We want a small ducted FPV quadcopter with an HD camera, the kind people fly around a living room or past friends at a party and then cut a video from. We sell it online, about 10,000 a year, without the battery. It belongs in our 79 mm class, measured motor to motor across the diagonal. It should record 1080p60 to a micro SD card that comes out without tools, and send live video to ordinary 5.8 GHz goggles. The pilot sets the camera anywhere from 10 to 30 degrees up.

Customers already own our pack and it has to fit: three cells, 11.4 V, 300 mAh, 18 x 11 x 65 mm, 23 g, XT30 plug, 9 A lasting and 18 A in bursts. I want 3.9 minutes of flight from it, which works out at 52 W average. Ready to fly with the pack, keep it under 85 g. Aerials and all, it must fit in 140 x 125 x 65 mm, because that's the space in our mailer.

Most returns in this category are broken airframes and parts shaken loose in the post. Assume knocks of 100 g with the pack fitted, from the front, the back, the side or a drop, and 4 N pressed down on any one motor in a bad landing. People will change propellers and cameras at the kitchen table, so ordinary small screwdrivers only. We sell at $179, so I need it at $65 from the factory without the battery. How it's made and who makes it is up to you.

---

**What the brief asks of the air and the pack**

Positions are from the middle of the four rotors: x right, y to the nose, z up from the underside of the battery strap.

- Hover at the 85 g limit: 0.085 × 9.81 / 4 = 0.21 N a rotor.
- Energy: 11.4 V × 0.3 Ah = 3.42 Wh. At 52 W that lasts 0.066 h, or 3.9 minutes, so I budget 4.5 A.
- Full throttle must stay under the pack's 18 A.
- A 100 g knock on the 23 g pack is 23 N, or 24 N with the 1.7 g plate under it. The frame has to hold that without the canopy's help.

**Fitting a pack and a camera between four discs**

| Choice | Taken | Other option | Why it loses |
|---|---|---|---|
| Rotor layout on a 79 mm diagonal | 64 mm across, 46 mm fore and aft | Square, 56 x 56 mm | 40 mm discs would reach to 8 mm from the centreline. The camera's cheeks stand at 10.4 mm and the blades would strike them |
| Pack | Underneath, lengthwise | On top of the canopy | The 23 N knock would pass through a 1 mm shell |
| Flight board, 28.5 mm square | Turned 45° | Square to the nose | The 5 mm mounts at its rear corners would reach to 18.6 mm from the rear axes, inside the 20 mm blade radius and at blade height |
| Airframe | One moulding with rings, posts and cradle | Flat plate with four screwed-on guards | More pieces, screws and assembly time against the $65 aim, and more joints to work loose |

At 64 mm the discs stop 12 mm from the centreline, so the 18 mm pack hangs clear of the airstreams. The 46 mm pitch leaves 1.6 mm between front and rear rings, so 40 mm is the practical propeller size.

**Rings that take the wall first at nose and sides**

The rings have a 42 mm bore, 1 mm clear of the blade tips, and a 1.2 mm wall. Inboard they are 4.5 mm deep. Outboard they rise to z 23.3, which is 0.8 mm above the highest blade. Full depth all round would add mass where walls don't reach, so the blades show above the inboard rims. At the back the battery plug stands 2 mm beyond the rings and takes the wall first. A tie holds the plugs, and a rib under the tail stops them after 1.2 mm of slip. With the whole aircraft's 74 N at 100 g the rib would see 74 × 1.3 / (6 × 1.4² / 6) = 49 MPa, past yield, so it has to be thickened.

Polypropylene bends and recovers where a stiffer plastic would snap, and it is about a quarter lighter than polycarbonate. Each motor pad hangs on three forked struts. With 4 N on the motor, each strut carries 1.3 N over 14.2 mm, or 9.5 N mm at its ends. The two fork arms, 2.2 x 1.5 mm, see about 6 MPa.

**Holding a 23 g pack at 100 g**

The pack goes in from below between a front stop and a rear yoke, with 0.8 mm end play. A 0.8 mm plate covers its underside, and a strap, lying in notches in the plate's sides, draws both against two rails. The cradle is open underneath, so a slightly swollen pack still fits.

- Front stop, 12 x 1.4 mm: unsupported, it would see 24 × 5.5 / (12 × 1.4² / 6) = 34 MPa at its root, about where polypropylene yields. Gussets and ledges thicken it there.
- Rear yoke: just below its gussets each leg is 1.6 x 2.4 mm and carries 24 × 3.6 / 2 = 43 N mm, or 28 MPa. In a side knock the front guide beside the pack takes about 17 N and sees much the same: 17 × 2.1 / (4 × 1.35² / 6) = 29 MPa.

**Four rotors and an 18 A pack**

Each rotor is a direct-drive outrunner with an 11 x 2 mm stator, nine coils, twelve magnets and 10,000 rpm/V. The propeller's load is an estimate: 4 A and 0.65 N at 55,000 rpm.

| Each rotor | Current | Torque at 0.95 mN m/A | Thrust |
|---|---|---|---|
| Hover at 85 g | 1.3 A | 1.2 mN m | 0.21 N |
| Lasting | 2.5 A | 2.4 mN m | 0.41 N |
| Full throttle, about 65,000 rpm | 5.6 A | 5.3 mN m | 0.9 N |

Uncapped, a full pack would drive 8.1 A through each motor, 32 A in all. The firmware therefore caps the duty at 70%: 4 × 5.6 × 0.7 = 16 A from the pack. Because the propeller figures are estimates, flight time rests on the 4.5 A budget.

The shaft runs in two flanged bearings. A clip and washer under the base take the upward thrust. The propeller is a stock push fit that grips with an estimated 15 to 40 N. Full torque and thrust together ask for about 7 N at the shaft's surface, so it needs no screws.

**A camera that tilts by hand**

Two M2 screws pass through the canopy's cheeks into the camera case. They are both pivot and clamp. The lens meets the frame at 5° and a canopy lip at 35°. In a 100 g knock the 4.5 g head, its centre about 2.5 mm ahead of the pivot, turns with about 11 mN m. I estimate the friction at 20 mN m, to be measured once the polypropylene cheeks have relaxed under the screws.

**Pieces and how they are made**

| Piece | Material | Process | What the process asks |
|---|---|---|---|
| Frame | PP | injection moulding | straight pull, no slides, draft on rings, posts and battery stops |
| Canopy | PP | injection moulding | slides only for the camera holes and card slot |
| Motor base | aluminium 7075-T6 | turning, then milling | bearing bore and tube in one chucking |
| Bell cap | aluminium 6061-T6 | turning, then milling | spigot and shaft hole in one chucking |
| Rotor ring | steel 11SMnPb30, nickelled | turning from tube | plain ring |
| Lamination | electrical steel, 0.2 mm | stamping | rounded slot corners |
| Shaft | stainless steel 420 | cold heading, hardening, grinding | rolled groove and knurl |
| Damper | silicone | compression moulding | flange that strips from the cavity |
| Flight board | FR4 | etched and populated | corner notches |
| Battery plate | FR4, 0.8 mm | routing | notch corners that a 1 mm cutter can reach |

Propellers, bearings, magnets, camera head, recorder, transmitter, receiver, aerials and the XT30 plug are bought. The 65 mm height rules out a tall stalk aerial, so the video aerial is a short dipole leaning back. The receiver's aerial trails behind the tail.

**Boards and leads in the middle**

The flight board sits on four silicone dampers, away from rotor vibration. The transmitter and recorder are fixed above it. Motor leads run along the inboard struts, under the rings and up through plated holes in the board. Supply leads pass through the rear yoke. The video coax is bedded in epoxy so that its plug carries no pull in the post. The camera lead has a spare loop, so the canopy comes off with the camera still plugged in. The card slides out through a slot in the left flank.

**Order of assembly and service**

1. Build and balance the motors, then screw them to the frame.
2. Seat the flight board and solder its leads.
3. Add power plug, transmitter, receiver, aerials and recorder.
4. Screw the camera into the canopy, thread the canopy over the video aerial and fix it with four screws from below.
5. Insert the card, test the motors, press on the propellers and strap in the pack with its plate.

When pressing on a propeller, support the motor pad from below. At 40 N the struts alone would see about 58 MPa, far past yield. Customers may forget the support, so a lighter grip or a supplied support block has to be settled before release. Hold the bell when pulling one off.

**Check against the brief**

| Target | Verdict |
|---|---|
| 79 mm diagonal | met, √(64² + 46²) = 78.8 mm |
| 140 x 125 x 65 mm | met, 122 x 110 x 54 mm with aerials |
| Under 85 g | met, 52 g plus the 23 g pack = 75 g |
| 3.9 minutes at 52 W | met only by emptying the pack; with the usual fifth left in it, the average must stay under 0.8 × 3.42 / 0.065 = 42 W, to be tested |
| Pack fit and 18 A | fit met, 19 mm between guides and 65.8 mm between stops; 16 A calculated, to be tested |
| Tilt 10 to 30° | met, 5 to 35° |
| 1080p60, 5.8 GHz video, card without tools | met by the bought recorder and transmitter; the socket springs the card out 3.3 mm |
| 100 g knocks | to be tested; the rear yoke and the front side guides have little margin, and their sums leave out sharp root corners and the pack's run-up, 0.8 mm lengthwise and 0.5 mm sideways. Both need thicker, rounded roots first, and the rib ahead of the power plug has to be thickened |
| Nothing shaken loose in the post | not shown; motor and camera screws have locking patches, the rest needs a shaking test in the mailer |
| 4 N on a motor | struts about 6 MPa; bending of the whole ring to be tested |
| Small screwdrivers only | met, cross-recessed screws; propellers push on |
| $65 | not costed; parts, moulds and assembly have to be priced at 10,000 a year; served by the one-piece frame, its mould without slides and the stock propellers |

Trade-offs, with the pack's fire risks still open:

- The aircraft lands on its belly, where the pack hangs, and a pierced cell can burn. The FR4 plate takes the ground instead. At an estimated 130 MPa in shear, a point 1 mm across needs π × 1 × 0.8 × 130 = 330 N to punch through, and the whole aircraft in a 100 g drop presses with 74 N. The plate also bends over a soft pack, so drop tests have to confirm its thickness before release.
- The current limit depends on firmware. Behind it stands a 15 A fuse under the flight board, fed by the red supply lead. Full throttle at 16 A is 107% of its rating, which it should carry in bursts; the uncapped 32 A is 213%, which should open it within seconds. The rating has to be tested before release, because the aircraft falls if the fuse opens in flight. The short leads from the plug to the board lie ahead of the fuse, and a short between them isn't covered. That needs a fuse at the plug.
- The motors are open to dust.
- The twelve motor leads carry some vibration past the dampers.
- The centre of mass is an estimated 2 mm ahead of the rotors' centre.
- Motor screws must be 3.5 mm long. A 5 mm screw would reach the coils, so spares come in a bag marked "motor: M2 x 3.5 mm only".

design.py (build123d, millimetres) builds the pieces and their assembly, and ends with product, the parts list, where each made piece names the folder of its shop programs. Its other words: bodies: what moves as one, the first standing still; joins: how the copies of a body hold; joints: a tree, each at 0 in the pose drawn; holds_by: the pair that keeps a setting, or hand, or load; flexible: thin and springy; stops: copies that meet at the end of a range; cables: drawn only; order: each copy with the way it comes from, and how far; show: about six seconds of the product at work; in_place: wound, tied or threaded where it sits; yearly: how many are made in a year; spec: the ratings, loads, sizes and flows of such a product; drives: what moves each axis; balances: it walks, flies, swims or balances. Part 1 of 2:

FILE: design.py
import math
from functools import cache

from build123d import *

# Ducted camera quadcopter. x to the right, y toward the nose, z up from 1.6 mm below the battery; GROUND then stands the whole on its strap.

DRAFT = 1
LEAN = math.tan(math.radians(DRAFT))
BOTTOM = (Align.CENTER, Align.CENTER, Align.MIN)
TOP = (Align.CENTER, Align.CENTER, Align.MAX)
UP, DOWN = (0, 0, 1), (0, 0, -1)

# Rotor layout
MOTOR_X, MOTOR_Y = 32, 23
INBOARD = 180 + math.degrees(math.atan2(MOTOR_Y, MOTOR_X))  # from the front right motor to the middle

# Frame: rings and struts. Profiles are (radius, z); angles hold for the front right ring.
RING_R, RING_WALL = 21, 1.2
RING_Z, RING_TOP, GUARD_TOP = 15.5, 20, 22.5
RING_RAMP = (-19, -7)  # y from the motor, over which the outer wall rises to the guard
GUARD_FROM, GUARD_TO, GUARD_FLARE, GUARD_KNEE = -55, 133, 0.7, 19.3
BUMPER = [(22, 10.5), (22.6, 10.5), (23.6, 14), (23.6, 16.5), (22.6, 28), (22, 28)]  # (radius, angle)
PAD_Z, PAD_T, PAD_D, PAD_BORE, PAD_HOLE = 7.1, 2, 13.6, 4.2, 2.2
STRUT_UNDER = [(7, PAD_Z), (15, 8.2), (18.2, 10), (20.8, 13.6)]
STRUT_OVER = [(7, PAD_Z + PAD_T), (14.5, 9.9), (17.3, 11.4), (19.7, 14.6)]
STEM_W, ARM_W, FORK_R, KNEE_R, FORK_ANGLE, STRUT_BLEND = 2.8, 2.2, 14.5, 17.9, 18.8, 1.8
FLARE_R, FLARE = 20.4, 1.5  # the arms widen into the ring

# Frame: bridges, nose, tail and deck
BAR_H, DECK_T, RIB_T, CROSS_W = 3, 1.2, 1.4, 4
BRIDGES, BRIDGE_W, BRIDGE_BLEND = (30.2, 42.3), 2.1, 0.8
LINK_W = 0.9
WING_SEAT = (21, 25.2)
NOSE_WEB = [(18, 39.3), (14.6, 39.5), (11.9, 42.1), (11.2, 43.6), (10, 43.8), (6.6, 42.6), (5.4, 42), (0, 42), (0, 36.5), (8.6, 36.5), (10.7, 35.4), (11.6, 33.7), (11.4, 30), (12.5, 30)]
WEB_PANEL, WEB_PANEL_DEPTH = [(11.1, 41.2), (14.9, 37.9), (12.5, 34.4), (11.1, 36.2)], 0.4
WEB_MARK, MARK_D, MARK_DEPTH = (12.7, 37.2), 2.8, 0.1  # ejector pins' marks
WEB_T, NOSE_BOSS_D = 2, 4.6
TAIL_BAR, TAIL_BAR_W, TAIL_BLEND = [(16, -37.4), (7.7, -42.1), (4.6, -39), (0, -39)], 1.8, 1.2
TAIL_RAIL_X, TAIL_RAIL_T, TAIL_RIB_Y = 4.8, 1.6, -25.5
CANOPY_SCREWS = [(22.9, 0), (8.5, 40.7)]
SCREW_D, SCREW_PILOT, SCREW_CLEAR, SCREW_WELL, SCREW_WELL_H, SCREW_L = 1.4, 1.1, 1.6, 3.1, 2, 6
PILOT_D, PILOT_H, PILOT_TAPER, PILOT_PLAY = 2.4, 0.8, 0.15, 0.2  # spigots round the canopy's screws

# Battery and its cradle: the pack goes in from below between two stops, and a strap draws it against two rails
BATTERY, BATTERY_R = (18, 65, 11), 1.2  # three-cell 300 mAh pack, sold separately
BATTERY_FRONT, END_PLAY, SIDE_PLAY, HEADROOM = 38.5, 0.8, 0.5, 0.5
STRAP_Y, STRAP_W, STRAP_T, STRAP_LAP_H = 5.5, 10, 0.8, 8  # its ends lap under the pack and up its left side
PLATE_T, PLATE_NOTCH, PLATE_CORNER_R = 0.8, (11, 1.5), 0.5  # shields the pack from below; the strap lies in its notches (length, depth)
RAIL_X, RAIL_T, CHEEK_Z, LEAD_IN = 6.9, 2, 9.6, 0.6
STOP_W, STOP_Z, GUSSET_X, GUSSET_T, GUSSET_L = 12, 8.5, 4.6, 1.2, 3.4
YOKE_LEG, YOKE_BAR_H, YOKE_GUSSET = (2.7, 1.6), 2.6, (1.6, 2.1)  # the rear stop; legs at root and foot

# Board stack, turned 45 degrees
STACK_Y = -1.5
BOARD_W, BOARD_PITCH, BOARD_T, BOARD_Z = 28.5, 25.5, 1.0, 20  # whoop pattern, 25.5 mm square
POST_D, POST_TOP, SPIGOT_D, POST_HOLE_H = 4.6, 18.7, 2.9, 4.6
DAMPER_D, DAMPER_WAIST, DAMPER_NECK, DAMPER_SQUEEZE = 5, 3.9, 4.1, 0.2
VTX_W, VTX_Z, VTX_T = 27, 24, 1
RECORDER_W, RECORDER_PITCH, RECORDER_Z, RECORDER_T = 26, 20, 30, 1  # 20 mm square stack pattern, M2
MOTOR_PAD_OUT, MOTOR_PAD_PITCH, MOTOR_PAD_ALONG = 13, 2.9, (1.2, 1.2, 1.2, 4)  # plated holes for the motor leads, from each edge's middle toward the wing
USB_AT, USB = (13.5, STACK_Y), (7.5, 2.6, 5)  # micro-B socket, reached from below beside the battery
CAPACITOR_D, CAPACITOR_L, CAPACITOR_Y, CAPACITOR_PITCH, CAPACITOR_DROP = 5, 11, -13.4, 2, 4.3
CAPACITOR_BED = (2.2, 2.2, 2)  # foam, under the board's middle
FUSE, FUSE_AT = (2.7, 6.1, 2.7), (-10, -3.5)  # under the board, clear of the strap and the motor leads
SHIELD = (-13, -1.1, -4.9, 7.6, 1.3)  # on the recorder: x from, to, y from, to, height
CRYSTALS = [(1.3, -4.9, 0), (1, 6.4, 90)]
CHIP_CAPACITORS = [(4.4, -2.3, 90), (3.6, -0.2, 0), (3.6, 7.6, 90), (-3.8, -8.1, 0), (-3.6, -9.6, 0), (3.6, 4.6, 90), (7.5, -4.6, 0)]
CHIP_RESISTORS = [(0.6, 3.8, 0), (1.7, -1.8, 0), (0.1, -3, 0), (1.5, -3, 0), (2.9, -3, 0), (5.7, -2.5, 90), (4.6, 1.4, 0), (-1.5, -6.9, 0), (-1.2, -8, 90), (-2.1, -8, 90), (-2.8, -6.5, 90)]
CARD, CARD_END, CARD_DROP = (15, 11, 0.8), -16, 0.3  # micro SD, flush with the canopy
CARD_RIDGE = (1.5, 1)  # micro SD grip ridge: its length, and the card's thickness there
CARD_SOCKET, CARD_MOUTH = (14, 12.2, 1.4), -13.6  # push-push: pressed in 1 mm, the card springs out 3.3
# Solder pads on the flight board's top, (x, y) on the board
BATTERY_PADS = {"+": (-12.2, -2.5), "-": (-12.2, -6.5)}
VTX_PADS = {name: (13.2, 7.4 - 1.3 * k) for k, name in enumerate(("5V", "GND", "video", "control"))}
RECORDER_PADS = {name: (13.2, -5.8 - 1.3 * k) for k, name in enumerate(("5V", "GND", "video"))}
RECEIVER_PADS = {name: (-3.6 - 1.3 * k, -13.2) for k, name in enumerate(("5V", "signal", "GND"))}

# Canopy
WALL, EDGE_R, TAIL_R = 1, 1.2, 0.8
CHEEK_GAP = 18.5  # camera mount
WING_X, WING_ARC = 25.2, 21.6
NOSE_TIP = [(8.1, 43.7), (6.2, 41.8)]
NOSE_CORNER_Y, TAIL_Y = 42.6, -37.2
FLANK = [(5.3, TAIL_Y), (6.1, -27.4), (7.8, -20.2), (11.2, -13.6), (15.8, -7.8), (20.7, -4.1), (WING_X, -2.3)]
ROOF = [(-42, 27.8), (-26, 32.1), (-15, 34.9), (0, 37.3), (12, 38.4), (22, 38.7), (30, 37.9), (36, 34.8), (40, 30.6), (45, 23)]  # (y, z)
DROP = [(0, 0), (5, 0.15), (10, 0.8), (17, 3.3), (21, 7.6), (27, 15)]  # (x, fall below the roof)
RIM = [(-2.5, RING_TOP), (-3.5, 23), (-12.5, 23.6), (-20, 25), (-45, 25.6)]  # the skirt lifts clear of the flight board, its dampers and the leads
RIDGE_X, RIDGE_W, RIDGE_H, RIDGE_Y = 9.1, 1.7, 0.9, (-15, 41.5)
NOSE_RIB_X, NOSE_RIB_W, NOSE_RIB_H, NOSE_RIB_Y = 7.6, 1.1, 0.6, (27, 39.5)
LENS_CUT, LENS_CUT_Y = (6.6, 7.5), 37.8
WINDOW = [(6, 24.2), (2.9, 20.3)]
SCOOP, SCOOP_DEPTH = [(7.1, 24.2), (2.5, 15)], 1.5
VENT = [(1.8, 8.3), (6.45, 3.7), (5, -13.7), (1.7, -10.1)]
PANEL, PANEL_DEPTH = [(11.5, 9.4), (16.8, 4), (16.8, -3.8), (11.5, -9.4)], 0.25
ANTENNA_Y, ANTENNA_HOLE = -26.3, 5.3
CARD_SLOT = [(-13.7, 1.8), (-14.9, 1.85), (-16.3, 4.6), (-45, 5.6)]  # in the left flank: (x on the recorder, height), flared for a fingertip
CARD_SLOT_W, CARD_GUIDE_X, CARD_GUIDE_W = 12, -14, 16  # a boss carries the slot in to the socket's mouth
ROOF_MARKS = [(5.8, 29.3, MARK_D), (5.8, 15, MARK_D), (12.3, 4.5, MARK_D), (3.9, -16.3, MARK_D), (2.6, -30, 2)]  # on the inside: (x, y, diameter)
GROOVES_X, GROOVE_W, GROOVE_Y = (-2.6, -0.9, 0.9, 2.6), 0.8, (-36, -31.6)
CHEEK_PAD_W, CHEEK_PAD_T, CAMERA_HOLE = 7.6, 0.65, 2.2
PRONG_Y, WING_BOSS_X = 38.8, 21.3  # where the solid screw bosses begin

# Camera: lengths along the lens axis count from the pivot
PIVOT_Y, PIVOT_Z = 29.3, 28
TILT, TILT_MIN, TILT_MAX = 30, 5, 35
CASE_W, CASE_H, CASE_FRONT, CASE_BACK, SENSOR_T = 18, 14, 3, -3.8, 1.4
LENS_D, LENS_FRONT, LENS_BACK, NECK_D, LOCK_D, LOCK_SPAN, GLASS_D = 12.8, 12.3, 8.3, 11, 11.8, (4.3, 5.8), 10.4

# Motor, size 1102: heights count from the underside of the base
MOTOR_Z = PAD_Z + PAD_T
MOUNT_PCD, LOBE_D, FLANGE_T, FLANGE_R = 9, 3.6, 2, 2.1  # four M2 on a 9 mm circle
COLLAR_D, TUBE_D, TUBE_TOP = 6, 5.2, 5.5
BEARING_D, BEARING_W, BEARING_FLANGE, BEARING_FLANGE_T = 4, 2, 5, 0.6  # F681X, 1.5 x 4 x 2
BEARING_SEAT_D, FLANGE_SEAT_D, RACE_D = 3.99, 5.4, 2.4
STATOR_D, STATOR_Z, SLOTS = 11, 3.2, 9
SHEET_T, SHEETS = 0.2, 10
COAT_T = 0.1  # epoxy on the slots and both ends of the stack
YOKE_D, TOOTH_W, SHOE_R, SLOT_GAP, SLOT_CORNER_R, GLUE_GAP = 6.4, 0.9, 4.95, 0.9, 0.18, 0.04
COIL = [(3.4, 2.3, 3.3), (4.65, 3.1, 3.8)]  # (radius, width, height)
BELL_D, BELL_BORE, BELL_Z, BELL_TOP = 14, 13, 2.8, 6.1
POLES, AIR_GAP, MAGNET_H, MAGNET_W, MAGNET_TOP = 12, 0.2, 2.4, 2.2, 5.5
COMB_PLAY, SPIGOT_PLAY = 0.06, 0.02  # the cap's spigot centres the ring, and its teeth space the magnets
WASHER_D, WASHER_T, END_FLOAT = 2.3, 0.5, 0.15
CAP_UNDER = TUBE_TOP + BEARING_FLANGE_T + WASHER_T
CAP_SPIGOT_Z, CAP_RECESS_D, CAP_RIM_Z, CAP_EDGE_Z, CAP_TOP, CAP_FLAT_D = 4.8, 11.5, 7.1, 7.5, 8.2, 8.4
SPOKES, SPOKE_W, CAP_HUB_D, CAP_WINDOW_D, CAP_CORNER_R = 4, 1.7, 8, 11.2, 0.55
PROP_SCREW_PITCH = 5  # two M2 propeller screws, left out for a push fit
SHAFT_D, SHAFT_ENDS, SHAFT_CHAMFER, GROOVE_D, CLIP_T, CLIP_GROOVE_W = 1.5, (-1.7, 13), 0.2, 1.32, 0.25, 0.3  # groove for E-ring X5133-6
SHAFT_PLAY = 0.01  # it slides through the bearings' bores of 1.5 -0.008
KNURL_D, KNURL_L = 1.6, 1.2  # straight knurl in the bell cap
LEAD_D, LEAD_Z, TAIL_D = 1, 1.9, 0.6  # 26 AWG leads on the winding's twisted tails
SPLICE_SPAN, SPLICE_SLEEVE_SPAN, SPLICE_WALL = (8.4, 9.8), (7.4, 11.4), 0.15  # each soldered joint in a sleeve of its own
LEAD_PITCH, SHRINK_GRIP = LEAD_D + 2 * SPLICE_WALL, 0.02
SLEEVE_SPAN, SLEEVE_WALL = (7.4, 12.4), 0.3

# Propeller: the stock size 1636, four blades. Rows: (x, trailing y, leading y, trailing z, leading z, thickness)
PROP_D, HUB_D, HUB_H, HUB_DISH_D, HUB_DISH_H, HUB_BOSS_D = 40, 9.4, 5, 7.4, 0.4, 2.7
BLADE = [(2.9, -1.6, 2.6, 0.8, 4, 1.1), (5.4, -0.85, 4.6, 0.7, 4.2, 0.9), (7.9, -0.15, 6.45, 0.7, 4.3, 0.75), (10.4, 0.5, 7.65, 0.8, 4.2, 0.65),
         (12.9, 0.55, 7.65, 1, 4, 0.6), (15.4, 0.1, 6.7, 1.2, 3.7, 0.55), (17.9, -0.55, 5.6, 1.5, 3.5, 0.5), (20.4, -1.25, 4.45, 1.7, 3.3, 0.45)]
BLADE_CAMBER, BLADE_EDGE = 0.4, 0.2
AEROFOIL = [(0.02, 0.4), (0.08, 0.72), (0.18, 0.93), (0.32, 1), (0.5, 0.9), (0.75, 0.62)]  # (share of the chord, share of the thickness)
HUB_BORE, CRUSH_RIBS, CRUSH_RIB_R, CRUSH, CRUSH_L = 1.55, 3, 0.2, 0.08, 1.7  # short ribs grip the shaft with 15 to 40 N
HUB_SCREW_BOSS_D = 3
HUB_POCKET_D, HUB_POCKET_PITCH, HUB_POCKET_H = 1.6, 5.3, 3.3

# Tail equipment
RECEIVER, RECEIVER_AT, TAPE_T = (9.4, 15, 1), (1.1, -31.4), 1
RECEIVER_Z = RING_Z + BAR_H + TAPE_T
RECEIVER_H, WRAP_T = 3.2, 0.2
TIE_W, TIE_T, TIE_HEAD, TIE_Y = 2, 0.7, (3.3, 3, 2.6), -31
TIE_TEETH, TIE_TOOTH = 4, (1.2, 0.3, 0.2)
WHIP_X, WHIP_RISE, WHIP_WALL, WHIP_SLEEVE = 1.6, 15, 0.4, (2.6, 33.6)  # the sleeve's ends count from the tie's head
DIPOLE_X, DIPOLE_D, DIPOLE_TIP_D, DIPOLE_SPANS, DIPOLE_LEAN = -1, 4.8, 3.2, (1.2, 12, 15, 24), (28, -1.5)
XT30_W, XT30_H, XT30_PITCH = 10.2, 5.2, 5
XT30_Z, XT30_FRONT, XT30_SEAM, XT30_BACK = 12.2, -33.6, -41.8, -48
XT30_DEPTH, XT30_CUP, XT30_CUP_D, SUPPLY_LEAD_D = 6, 2, 2.2, 1.7  # 20 AWG leads
CUP_SLEEVE_D, CUP_SLEEVE_L, ANVIL_Y = 2.7, 4, -31.7  # the tail's tie draws the sleeved cups against a rib
COAX_SOCKET, COAX_PLUG, COAX_SOCKET_SIZE, RG178_D = (4.3, -8.5), (2.8, 2.2), (2, 1.25), 1.8  # U.FL on the transmitter: (x, y), then diameters and heights
BEAD, BEAD_Y = (3.4, 3.6, 2.8), -12.4  # adhesive that beds the coax on the transmitter


def polar(radius, angle):
    return radius * math.cos(math.radians(angle)), radius * math.sin(math.radians(angle))


def mirrored(half):
    """A closed outline from its right half."""
    return [*half, *((-x, y) for x, y in reversed(half) if x)]


def curve(rows, at):
    """The smooth curve through rows (place, value), read at one place."""
    slopes = [(rows[min(k + 1, len(rows) - 1)][1] - rows[max(k - 1, 0)][1]) / (rows[min(k + 1, len(rows) - 1)][0] - rows[max(k - 1, 0)][0]) for k in range(len(rows))]
    k = max(0, min(len(rows) - 2, sum(place <= at for place, _ in rows) - 1))
    (a, u), (b, v) = rows[k], rows[k + 1]
    t, h = (at - a) / (b - a), b - a
    return (1 + 2 * t) * (1 - t) ** 2 * u + t * (1 - t) ** 2 * h * slopes[k] + t * t * (3 - 2 * t) * v + t * t * (t - 1) * h * slopes[k + 1]


def beside(path, distance):
    """The points of a path, moved to its left, with mitred corners."""
    ways = [(Vector(b) - Vector(a)).normalized() for a, b in zip(path, path[1:])]
    moved = []
    for point, before, after in zip(path, [ways[0], *ways], [*ways, ways[-1]]):
        way = (before + after).normalized()
        moved.append(tuple(Vector(point) + Vector(-way.Y, way.X) * distance / way.dot(after))[:2])
    return moved


def face_of(points, plane=Plane.XY, radius=0):
    """A polygon on a plane, its corners rounded."""
    with BuildSketch() as sketch:
        with BuildLine():
            Polyline(*points, close=True)
        make_face()
        if radius:
            fillet(sketch.vertices(), radius)
    face = sketch.sketch.face()
    return plane * (face if face.normal_at().Z > 0 else -face)


def level(z):
    return Plane.XY.offset(z)


def across(y):
    """The plane of x and z at y."""
    return Plane.XZ.offset(-y)


STACK = Pos(0, STACK_Y) * Rot(0, 0, 45)
POST_R = BOARD_PITCH / math.sqrt(2)
POSTS = [(x, y + STACK_Y) for x, y in (polar(POST_R, a) for a in (0, 90, 180, 270))]
RINGS = [(sx * MOTOR_X, sy * MOTOR_Y) for sx in (1, -1) for sy in (1, -1)]
BATTERY_Z = 2 * STRAP_T
BATTERY_TOP, BATTERY_REAR = BATTERY_Z + BATTERY[2], BATTERY_FRONT - BATTERY[1]
DECK_TOP = RING_Z + DECK_T
CARD_Z = RECORDER_Z - CARD_DROP - CARD[2] / 2
CARD_SLOT_Z = RECORDER_Z - CARD_DROP - CARD_RIDGE[1] / 2


# ---------------------------------------------------------------- frame

def strut_plan(z):
    """The motor pad and its three forked struts, narrowing upward."""
    inset = 0.6 * LEAN * (z - PAD_Z)
    stem, arm = STEM_W / 2 - inset, ARM_W / 2 - inset
    path = [(FORK_R, 0), polar(KNEE_R, FORK_ANGLE), polar(FLARE_R, FORK_ANGLE), polar(RING_R + RING_WALL, FORK_ANGLE)]
    inside, outside = beside(path, -arm), beside(path, arm)
    way = (Vector(path[1]) - Vector(path[0])).normalized()
    crotch, armpit = (FORK_R + arm / way.Y, 0), (FORK_R + (stem * way.X - arm) / way.Y, stem)
    half = [(0, stem), armpit, outside[1], outside[2], beside(path, arm + FLARE)[3], beside(path, -arm - FLARE)[3], inside[2], inside[1]]
    with BuildSketch(level(z)) as plan:
        Circle(PAD_D / 2 - inset)
        with PolarLocations(0, 3, INBOARD):
            add(face_of([*half, crotch, *((x, -y) for x, y in reversed(half))]))
        corners = [v for v in plan.vertices() if PAD_D / 3 < math.hypot(v.X, v.Y) < RING_R and abs(v.Y) > 1e-6]
        fillet(corners, STRUT_BLEND)
    return plan.sketch.face()


def above_ramp(lift=0.0):
    """What the guard loses where it runs down toward the bridge."""
    rise = (GUARD_TOP - RING_TOP) / (RING_RAMP[1] - RING_RAMP[0])
    line = [(-26, RING_TOP), (RING_RAMP[0], RING_TOP), (0, RING_TOP - rise * RING_RAMP[0]), (-26, GUARD_TOP + 3)]
    with BuildPart() as part:
        extrude(face_of([(y, z + lift) for y, z in line], Plane.YZ), amount=30)
    return part.part


@cache
def duct():
    """The front right ring with its guard, struts and motor pad, about the motor's axis."""
    outer, depth = RING_R + RING_WALL, RING_TOP - RING_Z
    with BuildPart() as struts:
        loft([strut_plan(PAD_Z - 1), strut_plan(RING_TOP)], ruled=True)
        bowl = [(0, PAD_Z), *STRUT_UNDER, (outer - 0.3, RING_Z), (outer - 0.6, RING_Z + 2), *reversed(STRUT_OVER), (0, MOTOR_Z)]
        revolve(face_of(bowl, Plane.XZ), Axis.Z, mode=Mode.INTERSECT)
    with BuildPart() as part:
        wall = [(RING_R, RING_Z), (outer, RING_Z), (outer - LEAN * depth, RING_TOP), (RING_R + LEAN * depth, RING_TOP)]
        revolve(face_of(wall, Plane.XZ.rotated((0, 0, GUARD_TO))), Axis.Z, 360 - GUARD_TO + GUARD_FROM)
        # Deeper, flared guard round the outside
        knee = RING_R + LEAN * (GUARD_KNEE - RING_Z)
        with BuildSketch(Plane.XZ.rotated((0, 0, GUARD_FROM))) as guard:
            Polygon((RING_R, RING_Z), (outer, RING_Z), (knee + RING_WALL, GUARD_KNEE), (outer + GUARD_FLARE, GUARD_TOP),
                    (RING_R + GUARD_FLARE / 2, GUARD_TOP), (knee, GUARD_KNEE), align=None)
            fillet(guard.vertices().group_by(Axis.Y)[-1], 0.4)
        revolve(axis=Axis.Z, revolution_arc=GUARD_TO - GUARD_FROM)
        add(above_ramp(), mode=Mode.SUBTRACT)
        loft([face_of([polar(21.7 + (r - 22) / 5, a) for r, a in BUMPER], level(RING_Z + 1.5)),
              *(face_of([polar(r - trim * (r > 22), a) for r, a in BUMPER], level(z)) for z, trim in ((GUARD_TOP - 0.5, 0), (GUARD_TOP + 0.1, 0.1)))], ruled=True)
        add(struts.part)
        with Locations((0, 0, PAD_Z)):
            Cylinder(PAD_BORE / 2, PAD_T, align=BOTTOM, mode=Mode.SUBTRACT)
            with PolarLocations(MOUNT_PCD / 2, 4, INBOARD + 45):
                Cylinder(PAD_HOLE / 2, PAD_T, align=BOTTOM, mode=Mode.SUBTRACT)
    return part.part


def blended(outline, radius):
    """A bar's outline, with blends where it runs into the rings."""
    sunk = RING_R + RING_WALL - 0.15
    with BuildSketch() as sketch:
        add(outline)
        with Locations(*RINGS):
            Circle(sunk)
        corners = [v for v in sketch.vertices() if outline.distance_to(v) < 1e-4 and any(abs(math.dist((v.X, v.Y), centre) - sunk) < 1e-4 for centre in RINGS)]
        fillet(corners, radius)
        with Locations(outline.bounding_box().center()):
            Rectangle(*(size + 4 * radius for size in tuple(outline.bounding_box().size)[:2]), mode=Mode.INTERSECT)
        with Locations(*RINGS):
            Circle(RING_R + RING_WALL / 2, mode=Mode.SUBTRACT)
    return level(RING_Z) * sketch.faces().sort_by(SortBy.AREA)[-1]


def yoke_side(inset=0.0):
    """The rear stop seen from the side, as (y, z)."""
    face = BATTERY_REAR - END_PLAY - inset
    root, foot = (depth - 2 * inset for depth in YOKE_LEG)
    lean = LEAN * (RING_Z - STOP_Z)
    return [(face + lean, RING_Z), (face + lean - root, RING_Z), (face - foot, STOP_Z), (face, STOP_Z)]


def lens_rest_z():
    """The lens lies on the nose at its lowest tilt."""
    return PIVOT_Z + LENS_BACK * math.sin(math.radians(TILT_MIN)) - LENS_D / 2 * math.cos(math.radians(TILT_MIN))


@cache
def make_frame():
    front, rear = POSTS[1][1], POSTS[3][1]
    with BuildPart() as middle:
        # Right half: bridges, the link to the wing seat, side deck, nose web and tail bar
        for x in BRIDGES:
            loft([Pos(0, 0, rise) * blended(Pos(x, 0) * Face.make_rect(BRIDGE_W - 2 * LEAN * rise, 12), BRIDGE_BLEND) for rise in (0, RING_TOP - RING_Z - 0.3)], ruled=True)
        with Locations((sum(WING_SEAT) / 2, 0, RING_Z)):
            add(Solid.extrude_taper(Face.make_rect(WING_SEAT[1] - WING_SEAT[0], 12), (0, 0, RING_TOP - RING_Z), DRAFT))
        with BuildSketch(level(RING_Z)):
            with Locations(((WING_SEAT[1] + BRIDGES[0]) / 2, 0)):
                Rectangle(BRIDGES[0] - WING_SEAT[1] + 1, LINK_W)
            with Locations((POST_R + 1.5, 0)):
                Rectangle(3.6, 15)
        extrude(amount=DECK_T)
        extrude(face_of(NOSE_WEB, level(RING_Z)), amount=WEB_T)
        extrude(face_of(WEB_PANEL, level(RING_Z + WEB_T), radius=0.4), amount=-WEB_PANEL_DEPTH, mode=Mode.SUBTRACT)
        with Locations((*WEB_MARK, RING_Z + WEB_T)):
            Cylinder(MARK_D / 2 - 0.2, WEB_PANEL_DEPTH + MARK_DEPTH, align=TOP, mode=Mode.SUBTRACT)
        extrude(blended(face_of([*beside(TAIL_BAR, TAIL_BAR_W / 2), *reversed(beside(TAIL_BAR, -TAIL_BAR_W / 2))]), TAIL_BLEND), amount=BAR_H, dir=UP)
        with Locations((TAIL_RAIL_X, rear, RING_Z)):
            Box(TAIL_RAIL_T, rear - TAIL_BAR[-1][1], BAR_H, align=(Align.CENTER, Align.MAX, Align.MIN))
        with Locations((*CANOPY_SCREWS[1], RING_Z)):
            Cone(NOSE_BOSS_D / 2, NOSE_BOSS_D / 2 - 0.2, RING_TOP - RING_Z, align=BOTTOM)
        mirror(about=Plane.YZ)
        # Cross members under the front and rear posts
        with Locations((0, front, RING_Z), (0, rear, RING_Z)):
            Box(26, CROSS_W, DECK_T, align=BOTTOM)
        with Locations((0, TAIL_RIB_Y, RING_Z), (0, ANVIL_Y, RING_Z)):
            Box(2 * TAIL_RAIL_X, RIB_T, BAR_H, align=BOTTOM)
        with Locations(*RINGS):
            Cylinder(RING_R + RING_WALL / 2, 80, mode=Mode.SUBTRACT)
        with Locations(*POSTS):
            revolve_post = [(0, RING_Z), (POST_D / 2, RING_Z), (POST_D / 2 - 0.1, POST_TOP), (SPIGOT_D / 2, POST_TOP), (SPIGOT_D / 2 - 0.6 * LEAN * (VTX_Z - POST_TOP), VTX_Z - 0.3), (SPIGOT_D / 2 - 0.2, VTX_Z), (0, VTX_Z)]
            add(Solid.revolve(face_of(revolve_post, Plane.XZ), 360, Axis.Z))
        with BuildSketch(level(RING_Z + WEB_T)):
            with Locations((0, PIVOT_Y + LENS_BACK + 0.7)):
                Rectangle(3, 1.6)
        extrude(amount=lens_rest_z() - RING_Z - WEB_T, taper=DRAFT)
    with BuildPart() as cradle:
        # Right half: a rail that the pack lies against, between two cross ribs
        with BuildSketch(across(front)) as rail:
            with Locations((RAIL_X, (BATTERY_TOP + DECK_TOP) / 2)):
                Rectangle(RAIL_T, DECK_TOP - BATTERY_TOP)
            fillet(rail.vertices().group_by(Axis.Y)[0], 0.4)
        extrude(amount=front - rear)
        cheek = BATTERY[0] / 2 + SIDE_PLAY
        for y in (front, rear):
            with Locations((0, y, RING_Z)):
                Box(cheek + RIB_T / 2, RIB_T, RING_Z - BATTERY_TOP - HEADROOM, align=(Align.MIN, Align.CENTER, Align.MAX))
            # Cheeks guide the pack's sides
            for z, inside in ((RING_Z, 0), (CHEEK_Z + 1, 0), (CHEEK_Z, LEAD_IN)):
                lean = 0.6 * LEAN * (RING_Z - z)
                with BuildSketch(level(z)):
                    with Locations((cheek + (RIB_T + inside) / 2, y)):
                        Rectangle(RIB_T - inside - 2 * lean, CROSS_W - 2 * lean)
            loft(ruled=True)
        # The front stop and its gussets take a head-on knock; a ledge bears on the pack's nose
        for drop, length in ((0, GUSSET_L), (RING_Z - STOP_Z - 0.5, RIB_T - 0.3)):
            with BuildSketch(level(RING_Z - drop)):
                with Locations((GUSSET_X, BATTERY_FRONT + RIB_T / 2)):
                    Rectangle(GUSSET_T - 2 * LEAN * drop, length - RIB_T / 2, align=(Align.CENTER, Align.MIN))
        loft(ruled=True)
        with Locations((GUSSET_X, BATTERY_FRONT + RIB_T / 2, RING_Z)):
            Box(RAIL_T, 2.6, RING_Z - BATTERY_TOP, align=(Align.CENTER, Align.MAX, Align.MAX))
        # The rear stop is a yoke under the tail rails; the supply leads pass through it
        window, lean = TAIL_RAIL_X - TAIL_RAIL_T / 2, 0.6 * LEAN * (RING_Z - STOP_Z)
        with BuildPart():
            extrude(face_of(yoke_side(), Plane.YZ), amount=window + TAIL_RAIL_T)
            bar = STOP_Z + YOKE_BAR_H
            yoke = [(0, STOP_Z), (window + TAIL_RAIL_T - lean, STOP_Z), (window + TAIL_RAIL_T, RING_Z), (window, RING_Z), (window - lean, bar), (0, bar)]
            extrude(face_of(yoke, across(BATTERY_REAR)), amount=10, both=True, mode=Mode.INTERSECT)
        stop = BATTERY_REAR - END_PLAY
        gusset = [(stop - 0.5, RING_Z), (stop + YOKE_GUSSET[0], RING_Z), (stop - 0.1, RING_Z - YOKE_GUSSET[1]), (stop - 0.5, RING_Z - YOKE_GUSSET[1])]
        extrude(face_of(gusset, Plane.YZ.offset(TAIL_RAIL_X)), amount=GUSSET_T / 2, both=True)
        mirror(about=Plane.YZ)
        with BuildSketch(level(RING_Z)):
            with Locations((0, BATTERY_FRONT + RIB_T / 2)):
                Rectangle(STOP_W, RIB_T)
        extrude(amount=STOP_Z - RING_Z, taper=DRAFT)
        with Locations((0, ANVIL_Y, RING_Z)):
            Box(XT30_PITCH + 1, RIB_T, RING_Z - XT30_Z - CUP_SLEEVE_D / 2, align=TOP)
    with BuildPart() as part:
        with Locations((MOTOR_X, MOTOR_Y)):
            add(duct())
        mirror(about=Plane.XZ)
        mirror(about=Plane.YZ)
        add(middle.part)
        add(cradle.part)
        with Locations(*((x, y, VTX_Z) for x, y in POSTS)):
            Cylinder(SCREW_PILOT / 2, POST_HOLE_H, align=TOP, mode=Mode.SUBTRACT)
        with Locations(*((side * x, y, RING_Z) for x, y in CANOPY_SCREWS for side in (1, -1))):
            Cylinder(SCREW_CLEAR / 2, RING_TOP - RING_Z, align=BOTTOM, mode=Mode.SUBTRACT)
            Cylinder(SCREW_WELL / 2, SCREW_WELL_H, align=BOTTOM, mode=Mode.SUBTRACT)
        with Locations(*((side * x, y, RING_TOP) for x, y in CANOPY_SCREWS for side in (1, -1))):
            Cone((PILOT_D + PILOT_PLAY) / 2 - PILOT_TAPER, (PILOT_D + PILOT_PLAY) / 2, PILOT_H + PILOT_PLAY, align=TOP, mode=Mode.SUBTRACT)
    return part.part


# ---------------------------------------------------------------- canopy

CHEEK_X = CHEEK_GAP / 2 + WALL + LEAN * (PIVOT_Z - RING_TOP)  # outside, at the rim
CHEEK_PAD_X = CHEEK_GAP / 2 + WALL + CHEEK_PAD_T


def roof_z(x, y, depth=0.0):
    """The height of the canopy's top, or of a skin that lies a depth under it."""
    def top(x, y):
        return curve(ROOF, y) - curve(DROP, abs(x))
    return top(x, y) - depth * math.hypot(1, top(x + 0.5, y) - top(x - 0.5, y), top(x, y + 0.5) - top(x, y - 0.5))


@cache
def roof(depth):
    """All that lies under that skin."""
    rows = [[(x, y, roof_z(x, y, depth)) for x in range(-27, 28, 3)] for y in range(-39, 46, 4)]
    skin = Face.make_surface_from_array_of_points(rows, tol=0.01, min_deg=3, max_deg=3)
    with BuildPart() as part:
        extrude(skin, amount=30, dir=(0, 0, -1))
    return part.part


def canopy_plan(inset, z):
    """The canopy's outline at a height, moved inward."""
    inset += LEAN * (z - RING_TOP)
    cheek, tip, arc = CHEEK_X - inset, WING_X - inset, WING_ARC + inset
    flank = beside(FLANK, inset)
    flank[0], flank[-1] = (flank[0][0], TAIL_Y + inset), (tip, FLANK[-1][1] + 0.6 * inset)
    centre = CHEEK_X + WING_ARC
    wing = (tip, MOTOR_Y - math.sqrt(arc ** 2 - (centre - tip) ** 2))
    nose = [(cheek, NOSE_CORNER_Y - 0.6 * inset), *((x, y - 1.2 * inset) for x, y in NOSE_TIP)]
    with BuildSketch(level(z)) as sketch:
        with BuildLine():
            Spline(*flank)
            Line(flank[-1], wing)
            RadiusArc(wing, (cheek, MOTOR_Y), arc)
            Polyline((cheek, MOTOR_Y), *nose)
            mirror(about=Plane.YZ)
            for x, y in (flank[0], nose[-1]):
                Line((x, y), (-x, y))
        make_face()
    return sketch.sketch.face()


def scoop(depth):
    """The hollow that leads air into the window, or its skin a depth further in."""
    (front_w, front), (back_w, back) = SCOOP
    floor = Plane((0, back, roof_z(0, back) - 0.3 - depth), x_dir=(1, 0, 0), z_dir=(0, SCOOP_DEPTH - 0.4, WINDOW[1][1] - back))
    faces = []
    for z, flare in ((33, -2.2), (40, 0.6)):
        grow = flare + 1.3 * depth
        faces.append(face_of(mirrored([(front_w + grow, front), (back_w + grow * 0.7, back - depth)]), level(z)))
    with BuildPart() as part:
        loft(faces, ruled=True)
        split(bisect_by=floor)
    return part.part


@cache
def canopy_body(depth):
    """The canopy as a solid, or the room that lies a depth inside it."""
    with BuildPart() as part:
        loft([canopy_plan(depth, z) for z in (RING_TOP - 2, 41)], ruled=True)
        add(roof(depth), mode=Mode.INTERSECT)
        if depth < EDGE_R - 0.3:
            shoulders = [e for e in part.edges() if e.length > 15 and e.bounding_box().min.Z > RING_TOP and e.bounding_box().size.Y > 10]
            fillet(shoulders, EDGE_R - depth)
        if not depth:
            fillet([e for e in part.faces().sort_by(Axis.Y)[0].edges() if e.center().Z > RING_TOP], TAIL_R)
        add(scoop(depth), mode=Mode.SUBTRACT)
    return part.part


def ridge(x, width, height, span):
    """A rounded rib along the roof that sinks away at both ends."""
    count = round((span[1] - span[0]) / 2.5)
    with BuildPart() as part:
        for k in range(count + 1):
            y = span[0] + (span[1] - span[0]) * k / count
            rise = (height + 0.5) * math.sin(min(1, k / 3, (count - k) / 1.5) * math.pi / 2) - 0.5
            crest, foot = roof_z(x, y, -rise), roof_z(x, y, 1.8 - rise / 3)
            with BuildSketch(across(y)):
                with BuildLine():
                    left, right = (x - 0.45 * width, crest - 0.4 * width), (x + 0.45 * width, crest - 0.4 * width)
                    ThreePointArc(left, (x, crest), right)
                    Polyline(right, (x + width / 2, foot), (x - width / 2, foot), left)
                make_face()
        loft()
    return part.part


def under_rim(lift=0.0):
    """All that lies below the canopy's lower edge."""
    line = [(60, RING_TOP), *RIM, (-60, RIM[-1][1])]
    with BuildPart() as part:
        extrude(face_of([*((y, z + lift) for y, z in line), (-60, -5), (60, -5)], Plane.YZ), amount=60, both=True)
    return part.part


def card_slot():
    """The opening in the left flank through which the memory card is changed. Its front wall lies across the aircraft and funnels the card in."""
    with BuildPart() as part:
        for x, height in CARD_SLOT:
            with BuildSketch(Plane.YZ.offset(x)):
                with Locations((-CARD_SLOT_W / 2, CARD_SLOT_Z)):
                    RectangleRounded(CARD_SLOT_W + (CARD_SLOT[0][0] - x) * math.tan(math.radians(45 + DRAFT)), height, 0.3, align=(Align.MIN, Align.CENTER))
        loft(ruled=True)
    return STACK * part.part


def card_guide():
    """The boss inside the flank that the card's slot runs through."""
    sill = CARD_SLOT_Z - CARD_SLOT[0][1] / 2 - WALL
    with BuildPart() as part:
        for z, back in ((sill - 1.6, 1.4), (sill, 0), (40, 0)):
            lean = LEAN * (z - sill)
            with BuildSketch(level(z)):
                with Locations((CARD_GUIDE_X - back + lean, 0)):
                    Rectangle(8, CARD_GUIDE_W + 2 * lean, align=(Align.MAX, Align.CENTER))
        loft(ruled=True)
    return STACK * part.part


@cache
def make_canopy():
    with BuildPart() as room:
        add(canopy_body(WALL))
        # Screw bosses fill the wing tips and the nose prongs
        for side in (1, -1):
            extrude(face_of([(side * x, z) for x, z in ((WING_BOSS_X + 0.1, 15), (30, 15), (30, 40), (WING_BOSS_X - 0.3, 40))], Plane.XZ), amount=8, both=True, mode=Mode.SUBTRACT)
        extrude(face_of([(PRONG_Y + 0.1, 15), (50, 15), (50, 40), (PRONG_Y - 0.3, 40)], Plane.YZ), amount=12, both=True, mode=Mode.SUBTRACT)
        add(card_guide(), mode=Mode.SUBTRACT)
        # Lip that stops the lens at its highest tilt
        root = LENS_CUT_Y - LENS_CUT[1]
        stop = PIVOT_Z + (LOCK_D / 2 + (root - PIVOT_Y) * math.sin(math.radians(TILT_MAX))) / math.cos(math.radians(TILT_MAX))
        with Locations((0, root, stop)):
            Box(2.4, 2, 3, align=BOTTOM, mode=Mode.SUBTRACT)
    with BuildPart() as dents:
        with BuildSketch(level(RING_TOP)):
            add(face_of(PANEL, radius=0.5))
            mirror(about=Plane.YZ)
            with Locations(*((x, sum(GROOVE_Y) / 2) for x in GROOVES_X)):
                SlotOverall(GROOVE_Y[1] - GROOVE_Y[0], GROOVE_W, rotation=90)
        extrude(amount=22)
        add(roof(PANEL_DEPTH), mode=Mode.SUBTRACT)
    with BuildPart() as marks:
        with BuildSketch(level(RING_TOP)):
            for x, y, diameter in ROOF_MARKS:
                with Locations((x, y), (-x, y)):
                    Circle(diameter / 2)
        extrude(amount=22)
        add(roof(WALL - MARK_DEPTH), mode=Mode.INTERSECT)
    with BuildPart() as part:
        add(canopy_body(0))
        for side in (1, -1):
            add(ridge(side * RIDGE_X, RIDGE_W, RIDGE_H, RIDGE_Y))
            add(ridge(side * NOSE_RIB_X, NOSE_RIB_W, NOSE_RIB_H, NOSE_RIB_Y))
        # Pads under the camera screws
        with BuildPart():
            with BuildSketch(Plane.YZ):
                with Locations((PIVOT_Y, PIVOT_Z)):
                    Circle(CHEEK_PAD_W / 2 - 0.5)
                with Locations((PIVOT_Y, RING_TOP - 1)):
                    Rectangle(CHEEK_PAD_W, 1)
                make_hull()
            extrude(amount=CHEEK_PAD_X + 1, both=True)
            front_view = [(CHEEK_PAD_X + 0.6 * LEAN * (PIVOT_Z - z), z) for z in (RING_TOP - 3, 40)]
            extrude(face_of(mirrored(front_view), across(PIVOT_Y)), amount=CHEEK_PAD_W, both=True, mode=Mode.INTERSECT)
        add(room.part, mode=Mode.SUBTRACT)
        add(under_rim(), mode=Mode.SUBTRACT)
        add(dents.part, mode=Mode.SUBTRACT)
        add(marks.part, mode=Mode.SUBTRACT)
        add(card_slot(), mode=Mode.SUBTRACT)
        # Lens opening, window, vents and antenna hole
        for z in (RING_TOP - 1, 41):
            grow = 0.6 * LEAN * (36 - z)
            with BuildSketch(level(z)):
                with Locations((0, LENS_CUT_Y)):
                    Ellipse(LENS_CUT[0] + grow, LENS_CUT[1] + grow)
                    Rectangle(2 * (LENS_CUT[0] + grow), 10, align=(Align.CENTER, Align.MIN))
        loft(ruled=True, mode=Mode.SUBTRACT)
        with BuildSketch(level(RING_TOP + 6)):
            add(face_of(VENT, radius=0.6))
            mirror(about=Plane.YZ)
            add(face_of(mirrored([(WINDOW[0][0], WINDOW[0][1] + 0.2), WINDOW[1]]), radius=0.4))
            with Locations((0, ANTENNA_Y)):
                Circle(ANTENNA_HOLE / 2)
        extrude(amount=16, mode=Mode.SUBTRACT)
        with Locations((0, PIVOT_Y, PIVOT_Z)):
            Cylinder(CAMERA_HOLE / 2, 30, rotation=(0, 90, 0), mode=Mode.SUBTRACT)
        with Locations(*((side * x, y, RING_TOP) for x, y in CANOPY_SCREWS for side in (1, -1))):
            Cone(PILOT_D / 2 - PILOT_TAPER, PILOT_D / 2, PILOT_H, align=TOP)
        with Locations(*((side * x, y, RING_Z + SCREW_WELL_H) for x, y in CANOPY_SCREWS for side in (1, -1))):
            Cylinder(SCREW_PILOT / 2, SCREW_L + 0.6, align=BOTTOM, mode=Mode.SUBTRACT)
    return part.part


# ---------------------------------------------------------------- propellers

def blade_point(row, share, side=0, thickness=0.0):
    """A point (y, z) of a blade's section, a share of the chord behind its nose: on the middle line, or on its upper (1) or lower (-1) face."""
    _, tail_y, lead_y, tail_z, lead_z, _ = row
    return lead_y + (tail_y - lead_y) * share, lead_z + (tail_z - lead_z) * share + 4 * BLADE_CAMBER * share * (1 - share) + side * thickness / 2


@cache
def make_propeller_ccw():
    with BuildPart() as blade:
        for row in BLADE:
            upper, lower = ([*(blade_point(row, share, side, part * row[5]) for share, part in AEROFOIL), blade_point(row, 1, side, BLADE_EDGE)] for side in (1, -1))
            with BuildSketch(Plane.YZ.offset(row[0])):
                with BuildLine():
                    Spline(*reversed(upper), blade_point(row, 0), *lower)
                    Line(lower[-1], upper[-1])
                make_face()
        loft()
        Cylinder(PROP_D / 2, 4 * HUB_H, rotation=(0, 0, 180), mode=Mode.INTERSECT)
    with BuildPart() as part:
        Cone(HUB_D / 2, HUB_D / 2 - 0.6 * LEAN * HUB_H, HUB_H, rotation=(0, 0, 56), align=BOTTOM)
        fillet(part.edges().sort_by(Axis.Z)[-1], 0.25)
        with PolarLocations(0, 4):
            add(blade.part)
        with Locations((0, 0, HUB_H)):
            Cylinder(HUB_DISH_D / 2, HUB_DISH_H, align=TOP, mode=Mode.SUBTRACT)
            Cylinder(HUB_BOSS_D / 2, HUB_DISH_H, align=TOP)
            with GridLocations(PROP_SCREW_PITCH, 0, 2, 1):
                Cylinder(HUB_SCREW_BOSS_D / 2, HUB_DISH_H, align=TOP)
        with GridLocations(0, HUB_POCKET_PITCH, 1, 2):
            Cone(HUB_POCKET_D / 2, HUB_POCKET_D / 2 - LEAN * HUB_POCKET_H, HUB_POCKET_H, align=BOTTOM, mode=Mode.SUBTRACT)
        Cylinder(HUB_BORE / 2, HUB_H, align=BOTTOM, mode=Mode.SUBTRACT)
        ribs_from = SHAFT_ENDS[1] - SHAFT_CHAMFER - CAP_TOP - CRUSH_L
        with BuildSketch(level(ribs_from)):
            with PolarLocations((SHAFT_D - SHAFT_PLAY - CRUSH) / 2 + CRUSH_RIB_R, CRUSH_RIBS, 90):
                Circle(CRUSH_RIB_R)
        extrude(amount=HUB_H - ribs_from)
        Cone(SHAFT_D / 2 + 0.25, SHAFT_D / 2 - 0.15, 0.4, align=BOTTOM, mode=Mode.SUBTRACT)
        with GridLocations(PROP_SCREW_PITCH, 0, 2, 1):
            Cylinder(1, HUB_H, align=BOTTOM, mode=Mode.SUBTRACT)
    return part.part


@cache
def make_propeller_cw():
    with BuildPart() as part:
        add(make_propeller_ccw())
        mirror(about=Plane.XZ, mode=Mode.REPLACE)
    return part.part


# ---------------------------------------------------------------- motor

def flange_outline():
    with BuildSketch() as sketch:
        for angle in (45, -45):
            SlotCenterToCenter(MOUNT_PCD, LOBE_D, rotation=angle)
        fillet([v for v in sketch.vertices() if math.hypot(v.X, v.Y) < MOUNT_PCD / 2 - 1], FLANGE_R)
    return sketch.sketch.face()


def make_motor_base():
    with BuildPart() as part:
        extrude(flange_outline(), amount=FLANGE_T)
        Cylinder(COLLAR_D / 2, STATOR_Z, align=BOTTOM)
        Cylinder(TUBE_D / 2, TUBE_TOP, align=BOTTOM)
        chamfer(part.edges().sort_by(Axis.Z)[-1], 0.1)
        Cylinder(BEARING_SEAT_D / 2, TUBE_TOP, align=BOTTOM, mode=Mode.SUBTRACT)
        Cylinder(FLANGE_SEAT_D / 2, BEARING_FLANGE_T, align=BOTTOM, mode=Mode.SUBTRACT)
        chamfer(part.edges().filter_by(GeomType.CIRCLE).filter_by(lambda e: abs(e.radius - BEARING_SEAT_D / 2) < 1e-6), 0.1)
        with PolarLocations(MOUNT_PCD / 2, 4, 45):
            Cylinder(1, FLANGE_T, align=BOTTOM, mode=Mode.SUBTRACT)  # M2
    return part.part


def slot_outline():
    """One winding slot about +x."""
    angle = 180 / SLOTS
    flank = [polar(r, angle - math.degrees(math.asin(TOOTH_W / 2 / r))) for r in (YOKE_D / 2 + 0.05, SHOE_R)]
    half = [*flank, (SHOE_R + 0.1, SLOT_GAP / 2), (STATOR_D / 2 + 0.3, SLOT_GAP / 2)]
    return [*half, *((x, -y) for x, y in reversed(half))]


def lamination_outline():
    with BuildSketch() as sketch:
        Circle(STATOR_D / 2)
        Circle((TUBE_D + GLUE_GAP) / 2, mode=Mode.SUBTRACT)
        with PolarLocations(0, SLOTS, 180 / SLOTS):
            add(face_of(slot_outline(), radius=SLOT_CORNER_R), mode=Mode.SUBTRACT)
    return sketch.sketch.face()


def make_lamination():
    with BuildPart() as part:
        extrude(lamination_outline(), amount=SHEET_T)
    return part.part


def make_stator_coat():
    """It lines the slots and wraps the teeth's corners; the pole faces and the bore stay bare."""
    with BuildPart() as part:
        with BuildSketch(level(STATOR_Z - COAT_T)):
            Circle((STATOR_D - COAT_T) / 2)
            Circle((COLLAR_D + COAT_T) / 2, mode=Mode.SUBTRACT)
            with PolarLocations(0, SLOTS, 180 / SLOTS):
                add(face_of(beside(slot_outline(), -COAT_T)), mode=Mode.SUBTRACT)
        extrude(amount=SHEETS * SHEET_T + 2 * COAT_T)
        extrude(level(STATOR_Z) * lamination_outline(), amount=SHEETS * SHEET_T, mode=Mode.SUBTRACT)
    return part.part


def make_winding():
    stack = SHEETS * SHEET_T
    middle = STATOR_Z + stack / 2
    with BuildPart() as coil:
        for radius, width, height in COIL:
            with BuildSketch(Plane.YZ.offset(radius)):
                with Locations((0, middle)):
                    RectangleRounded(width, height, 0.4 * width)
        loft()
        with Locations((0, 0, middle)):
            Box(STATOR_D, TOOTH_W + 2 * COAT_T, stack + 2 * COAT_T, mode=Mode.SUBTRACT)
    with BuildPart() as part:
        with PolarLocations(0, SLOTS):
            add(coil.part)
        # Cross-overs, clear of the motor screws' tips, and three phase tails that end in their soldered joints
        with Locations((0, 0, FLANGE_T + 0.4)):
            add(ring(MOUNT_PCD - 2, COLLAR_D + 0.2, 0.55))
        with Locations((4.45, 0, LEAD_Z)):
            Box(0.3, 2 * LEAD_PITCH, 1, align=BOTTOM)
        for start, end, diameter in ((4.25, SPLICE_SPAN[0], TAIL_D), (*SPLICE_SPAN, LEAD_D)):
            with BuildSketch(Plane.YZ.offset(start)):
                with Locations(*((k * LEAD_PITCH, LEAD_Z) for k in (-1, 0, 1))):
                    Circle(diameter / 2)
            extrude(amount=end - start)
    return part.part


def make_splice_sleeve():
    with BuildPart() as part:
        with BuildSketch(Plane.YZ.offset(SPLICE_SLEEVE_SPAN[0])):
            Circle(LEAD_PITCH / 2)
            Circle((LEAD_D - SHRINK_GRIP) / 2, mode=Mode.SUBTRACT)
        extrude(amount=SPLICE_SLEEVE_SPAN[1] - SPLICE_SLEEVE_SPAN[0])
    return part.part


def make_lead_sleeve():
    with BuildPart() as part:
        with BuildSketch(Plane.YZ.offset(SLEEVE_SPAN[0])):
            with Locations((0, LEAD_Z)):
                SlotCenterToCenter(2 * LEAD_PITCH, LEAD_PITCH + 2 * SLEEVE_WALL)
                SlotCenterToCenter(2 * LEAD_PITCH, LEAD_PITCH, mode=Mode.SUBTRACT)
        extrude(amount=SLEEVE_SPAN[1] - SLEEVE_SPAN[0])
    return part.part

def make_bearing_outer():
    """Flange at z = 0."""
    with BuildPart() as part:
        Cylinder(BEARING_FLANGE / 2, BEARING_FLANGE_T, align=BOTTOM)
        Cylinder(BEARING_D / 2, BEARING_W, align=BOTTOM)
        Cylinder(RACE_D / 2 + 0.03, BEARING_W, align=BOTTOM, mode=Mode.SUBTRACT)
        with Locations((0, 0, BEARING_W / 2)):
            Cylinder(RACE_D / 2 + 0.53, 0.86, mode=Mode.SUBTRACT)
    return part.part


def ring(outside, bore, height):
    with BuildPart() as part:
        Cylinder(outside / 2, height, align=BOTTOM)
        Cylinder(bore / 2, height, align=BOTTOM, mode=Mode.SUBTRACT)
    return part.part


def make_bearing_inner():
    with BuildPart() as part:
        add(ring(RACE_D, SHAFT_D, BEARING_W))
        with Locations((0, 0, BEARING_W / 2 - 0.4)):
            add(ring(RACE_D + 1, RACE_D - 0.2, 0.8))
    return part.part


def make_thrust_washer():
    return ring(WASHER_D, SHAFT_D + 0.05, WASHER_T)


def make_shaft_clip():
    with BuildPart() as part:
        with BuildSketch():
            Circle(1.78)
            Circle(GROOVE_D / 2, mode=Mode.SUBTRACT)
            add(face_of([(0, 0.55), (0.4, 0.55), (1.9, 1.1), (1.9, -1.1), (0.4, -0.55), (0, -0.55)]), mode=Mode.SUBTRACT)
        extrude(amount=CLIP_T)
    return part.part


GROOVE_Z = -END_FLOAT - WASHER_T - CLIP_T


def make_shaft():
    with BuildPart() as part:
        with Locations((0, 0, SHAFT_ENDS[0])):
            Cylinder((SHAFT_D - SHAFT_PLAY) / 2, SHAFT_ENDS[1] - SHAFT_ENDS[0], align=BOTTOM)
        chamfer(part.edges().filter_by(GeomType.CIRCLE), SHAFT_CHAMFER)
        with Locations((0, 0, CAP_UNDER)):
            Cylinder(KNURL_D / 2, KNURL_L, align=BOTTOM)
        with Locations((0, 0, GROOVE_Z)):
            add(ring(2 * SHAFT_D, GROOVE_D, CLIP_GROOVE_W), mode=Mode.SUBTRACT)
    return part.part


def make_rotor_ring():
    with BuildPart() as part:
        with Locations((0, 0, BELL_Z)):
            add(ring(BELL_D, BELL_BORE, BELL_TOP - BELL_Z))
        chamfer(part.edges().filter_by(GeomType.CIRCLE), 0.1)
    return part.part


def make_magnet():
    with BuildPart() as part:
        with BuildSketch(level(MAGNET_TOP)):
            Circle((BELL_BORE - GLUE_GAP) / 2)
            Circle(STATOR_D / 2 + AIR_GAP, mode=Mode.SUBTRACT)
            Rectangle(BELL_D, MAGNET_W, align=(Align.MIN, Align.CENTER), mode=Mode.INTERSECT)
        extrude(amount=-MAGNET_H)
    return part.part


def make_balancing_putty():
    """A dab between two magnets; the balancing machine gives its place and size for each bell."""
    with BuildPart() as part:
        with BuildSketch(level(MAGNET_TOP - MAGNET_H)):
            Circle(BELL_BORE / 2)
            Circle(CAP_RECESS_D / 2 + AIR_GAP, mode=Mode.SUBTRACT)
            Rectangle(BELL_D, 0.8, align=(Align.MIN, Align.CENTER), mode=Mode.INTERSECT)
        extrude(amount=MAGNET_H / 2)
    return part.part


def cap_window():
    """The opening between two spokes."""
    with BuildSketch() as sketch:
        Circle(CAP_WINDOW_D / 2)
        Circle(CAP_HUB_D / 2, mode=Mode.SUBTRACT)
        with Locations((SPOKE_W / 2, SPOKE_W / 2)):
            Rectangle(BELL_D, BELL_D, align=Align.MIN, mode=Mode.INTERSECT)
        fillet(sketch.vertices(), CAP_CORNER_R)
    return sketch.sketch.face()


def cap_relief():
    """Where the rim is lowered between two spokes."""
    with BuildSketch() as sketch:
        with Locations((SPOKE_W / 2, SPOKE_W / 2)):
            Rectangle(BELL_D, BELL_D, align=Align.MIN)
        Circle((CAP_HUB_D + CAP_WINDOW_D) / 4, mode=Mode.SUBTRACT)
    return sketch.sketch.face()


def make_bell_cap():
    bore, spigot = SHAFT_D / 2, (BELL_BORE - SPIGOT_PLAY) / 2
    section = [(bore, CAP_UNDER + 0.15), (bore + 0.15, CAP_UNDER), (CAP_RECESS_D / 2, CAP_UNDER), (CAP_RECESS_D / 2, CAP_SPIGOT_Z), (spigot - 0.1, CAP_SPIGOT_Z), (spigot, CAP_SPIGOT_Z + 0.1),
               (spigot, BELL_TOP), (BELL_D / 2, BELL_TOP), (BELL_D / 2, CAP_EDGE_Z), (CAP_FLAT_D / 2, CAP_TOP), (bore, CAP_TOP)]
    with BuildPart() as part:
        revolve(face_of(section, Plane.XZ), Axis.Z)
        with BuildSketch(level(CAP_RIM_Z)):
            with PolarLocations(0, SPOKES):
                add(cap_relief())
        extrude(amount=2, mode=Mode.SUBTRACT)
        with BuildSketch(level(CAP_SPIGOT_Z)):
            with PolarLocations(0, SPOKES):
                add(cap_window())
        extrude(amount=CAP_TOP - CAP_SPIGOT_Z, mode=Mode.SUBTRACT)
        with BuildSketch(level(CAP_SPIGOT_Z)):
            with PolarLocations(spigot, POLES):
                Rectangle(2, MAGNET_W + COMB_PLAY)
        extrude(amount=MAGNET_TOP - CAP_SPIGOT_Z, mode=Mode.SUBTRACT)
        with Locations((0, 0, CAP_TOP)), GridLocations(PROP_SCREW_PITCH, 0, 2, 1):
            Cylinder(1, 2, align=TOP, mode=Mode.SUBTRACT)  # M2
    return part.part


# ---------------------------------------------------------------- screws

def screw(diameter, length, head_d, head_h, crown, point=False):
    """A cross-recessed screw: the head bears on z = 0 and the shank points down."""
    with BuildPart() as part:
        Cylinder(head_d / 2, head_h, align=BOTTOM)
        fillet(part.edges().sort_by(Axis.Z)[-1], crown)
        with Locations((0, 0, head_h)):
            for angle in (0, 90):
                Box(0.55 * head_d, 0.12 * head_d, 0.6 * head_h, rotation=(0, 0, angle), align=TOP, mode=Mode.SUBTRACT)
        tip, run = (0.1 * diameter, 0.8 * diameter) if point else (0.38 * diameter, 0.12 * diameter)
        revolve(face_of([(0, 0), (diameter / 2, 0), (diameter / 2, run - length), (tip, -length), (0, -length)], Plane.XZ), Axis.Z)
    return part.part


MOTOR_SCREW_L = 3.5  # its tip stays inside the flange, clear of the coils
CAMERA_SCREW_L, STACK_SCREW_L, BOARD_SCREW_L = 6, 8, 5


def make_motor_screw():
    return screw(2, MOTOR_SCREW_L, 3.5, 0.8, 0.3)


def make_camera_screw():
    return screw(2, CAMERA_SCREW_L, 3.5, 1.2, 0.9)


def make_stack_screw():
    return screw(2, STACK_SCREW_L, 4, 1.3, 0.6)


def make_board_screw():
    return screw(SCREW_D, BOARD_SCREW_L, 2.7, 1.16, 0.45, point=True)


def make_canopy_screw():
    return screw(SCREW_D, SCREW_L, 2.7, 1.16, 0.45, point=True)


# ---------------------------------------------------------------- board stack

def board_outline():
    with BuildSketch() as sketch:
        Rectangle(BOARD_W, BOARD_W)
        with GridLocations(BOARD_PITCH, BOARD_PITCH, 2, 2):
            Circle(DAMPER_WAIST / 2, mode=Mode.SUBTRACT)
    return sketch.sketch.faces().sort_by(SortBy.AREA)[-1]


def make_flight_board():
    with BuildPart() as part:
        extrude(board_outline(), amount=BOARD_T)
    return part.part


def make_damper():
    """Stands on z = 0; it is drawn free, a little taller than its seat."""
    waist, height = BOARD_Z - POST_TOP, VTX_Z - POST_TOP + DAMPER_SQUEEZE
    bore, rim = SPIGOT_D / 2, DAMPER_D / 2
    section = [(bore, 0), (rim - 0.4, 0), (rim, 0.5), (rim, waist), (DAMPER_WAIST / 2, waist), (DAMPER_WAIST / 2, waist + BOARD_T), (rim, waist + BOARD_T),
               (rim, waist + BOARD_T + 0.8), (DAMPER_NECK / 2, waist + BOARD_T + 1.5), (DAMPER_NECK / 2, height), (bore, height)]
    with BuildPart() as part:
        revolve(face_of(section, Plane.XZ), Axis.Z)
    return part.part


PLUG_GRIP = 0.04


def make_usb_socket():
    with BuildPart() as part:
        for width, depth, start, mode in ((USB[0], USB[1], 0, Mode.ADD), (6.9, 1.85, -1.3, Mode.SUBTRACT)):
            half = [(width / 2, depth / 2), (width / 2, -0.1), (width / 2 - 0.8, -depth / 2)]
            extrude(face_of(mirrored(half), level(start)), amount=-USB[2], mode=mode)
        with Locations((0, 0.3, -1)):
            Box(5, 0.6, USB[2] - 1.8, align=TOP)
    return part.part
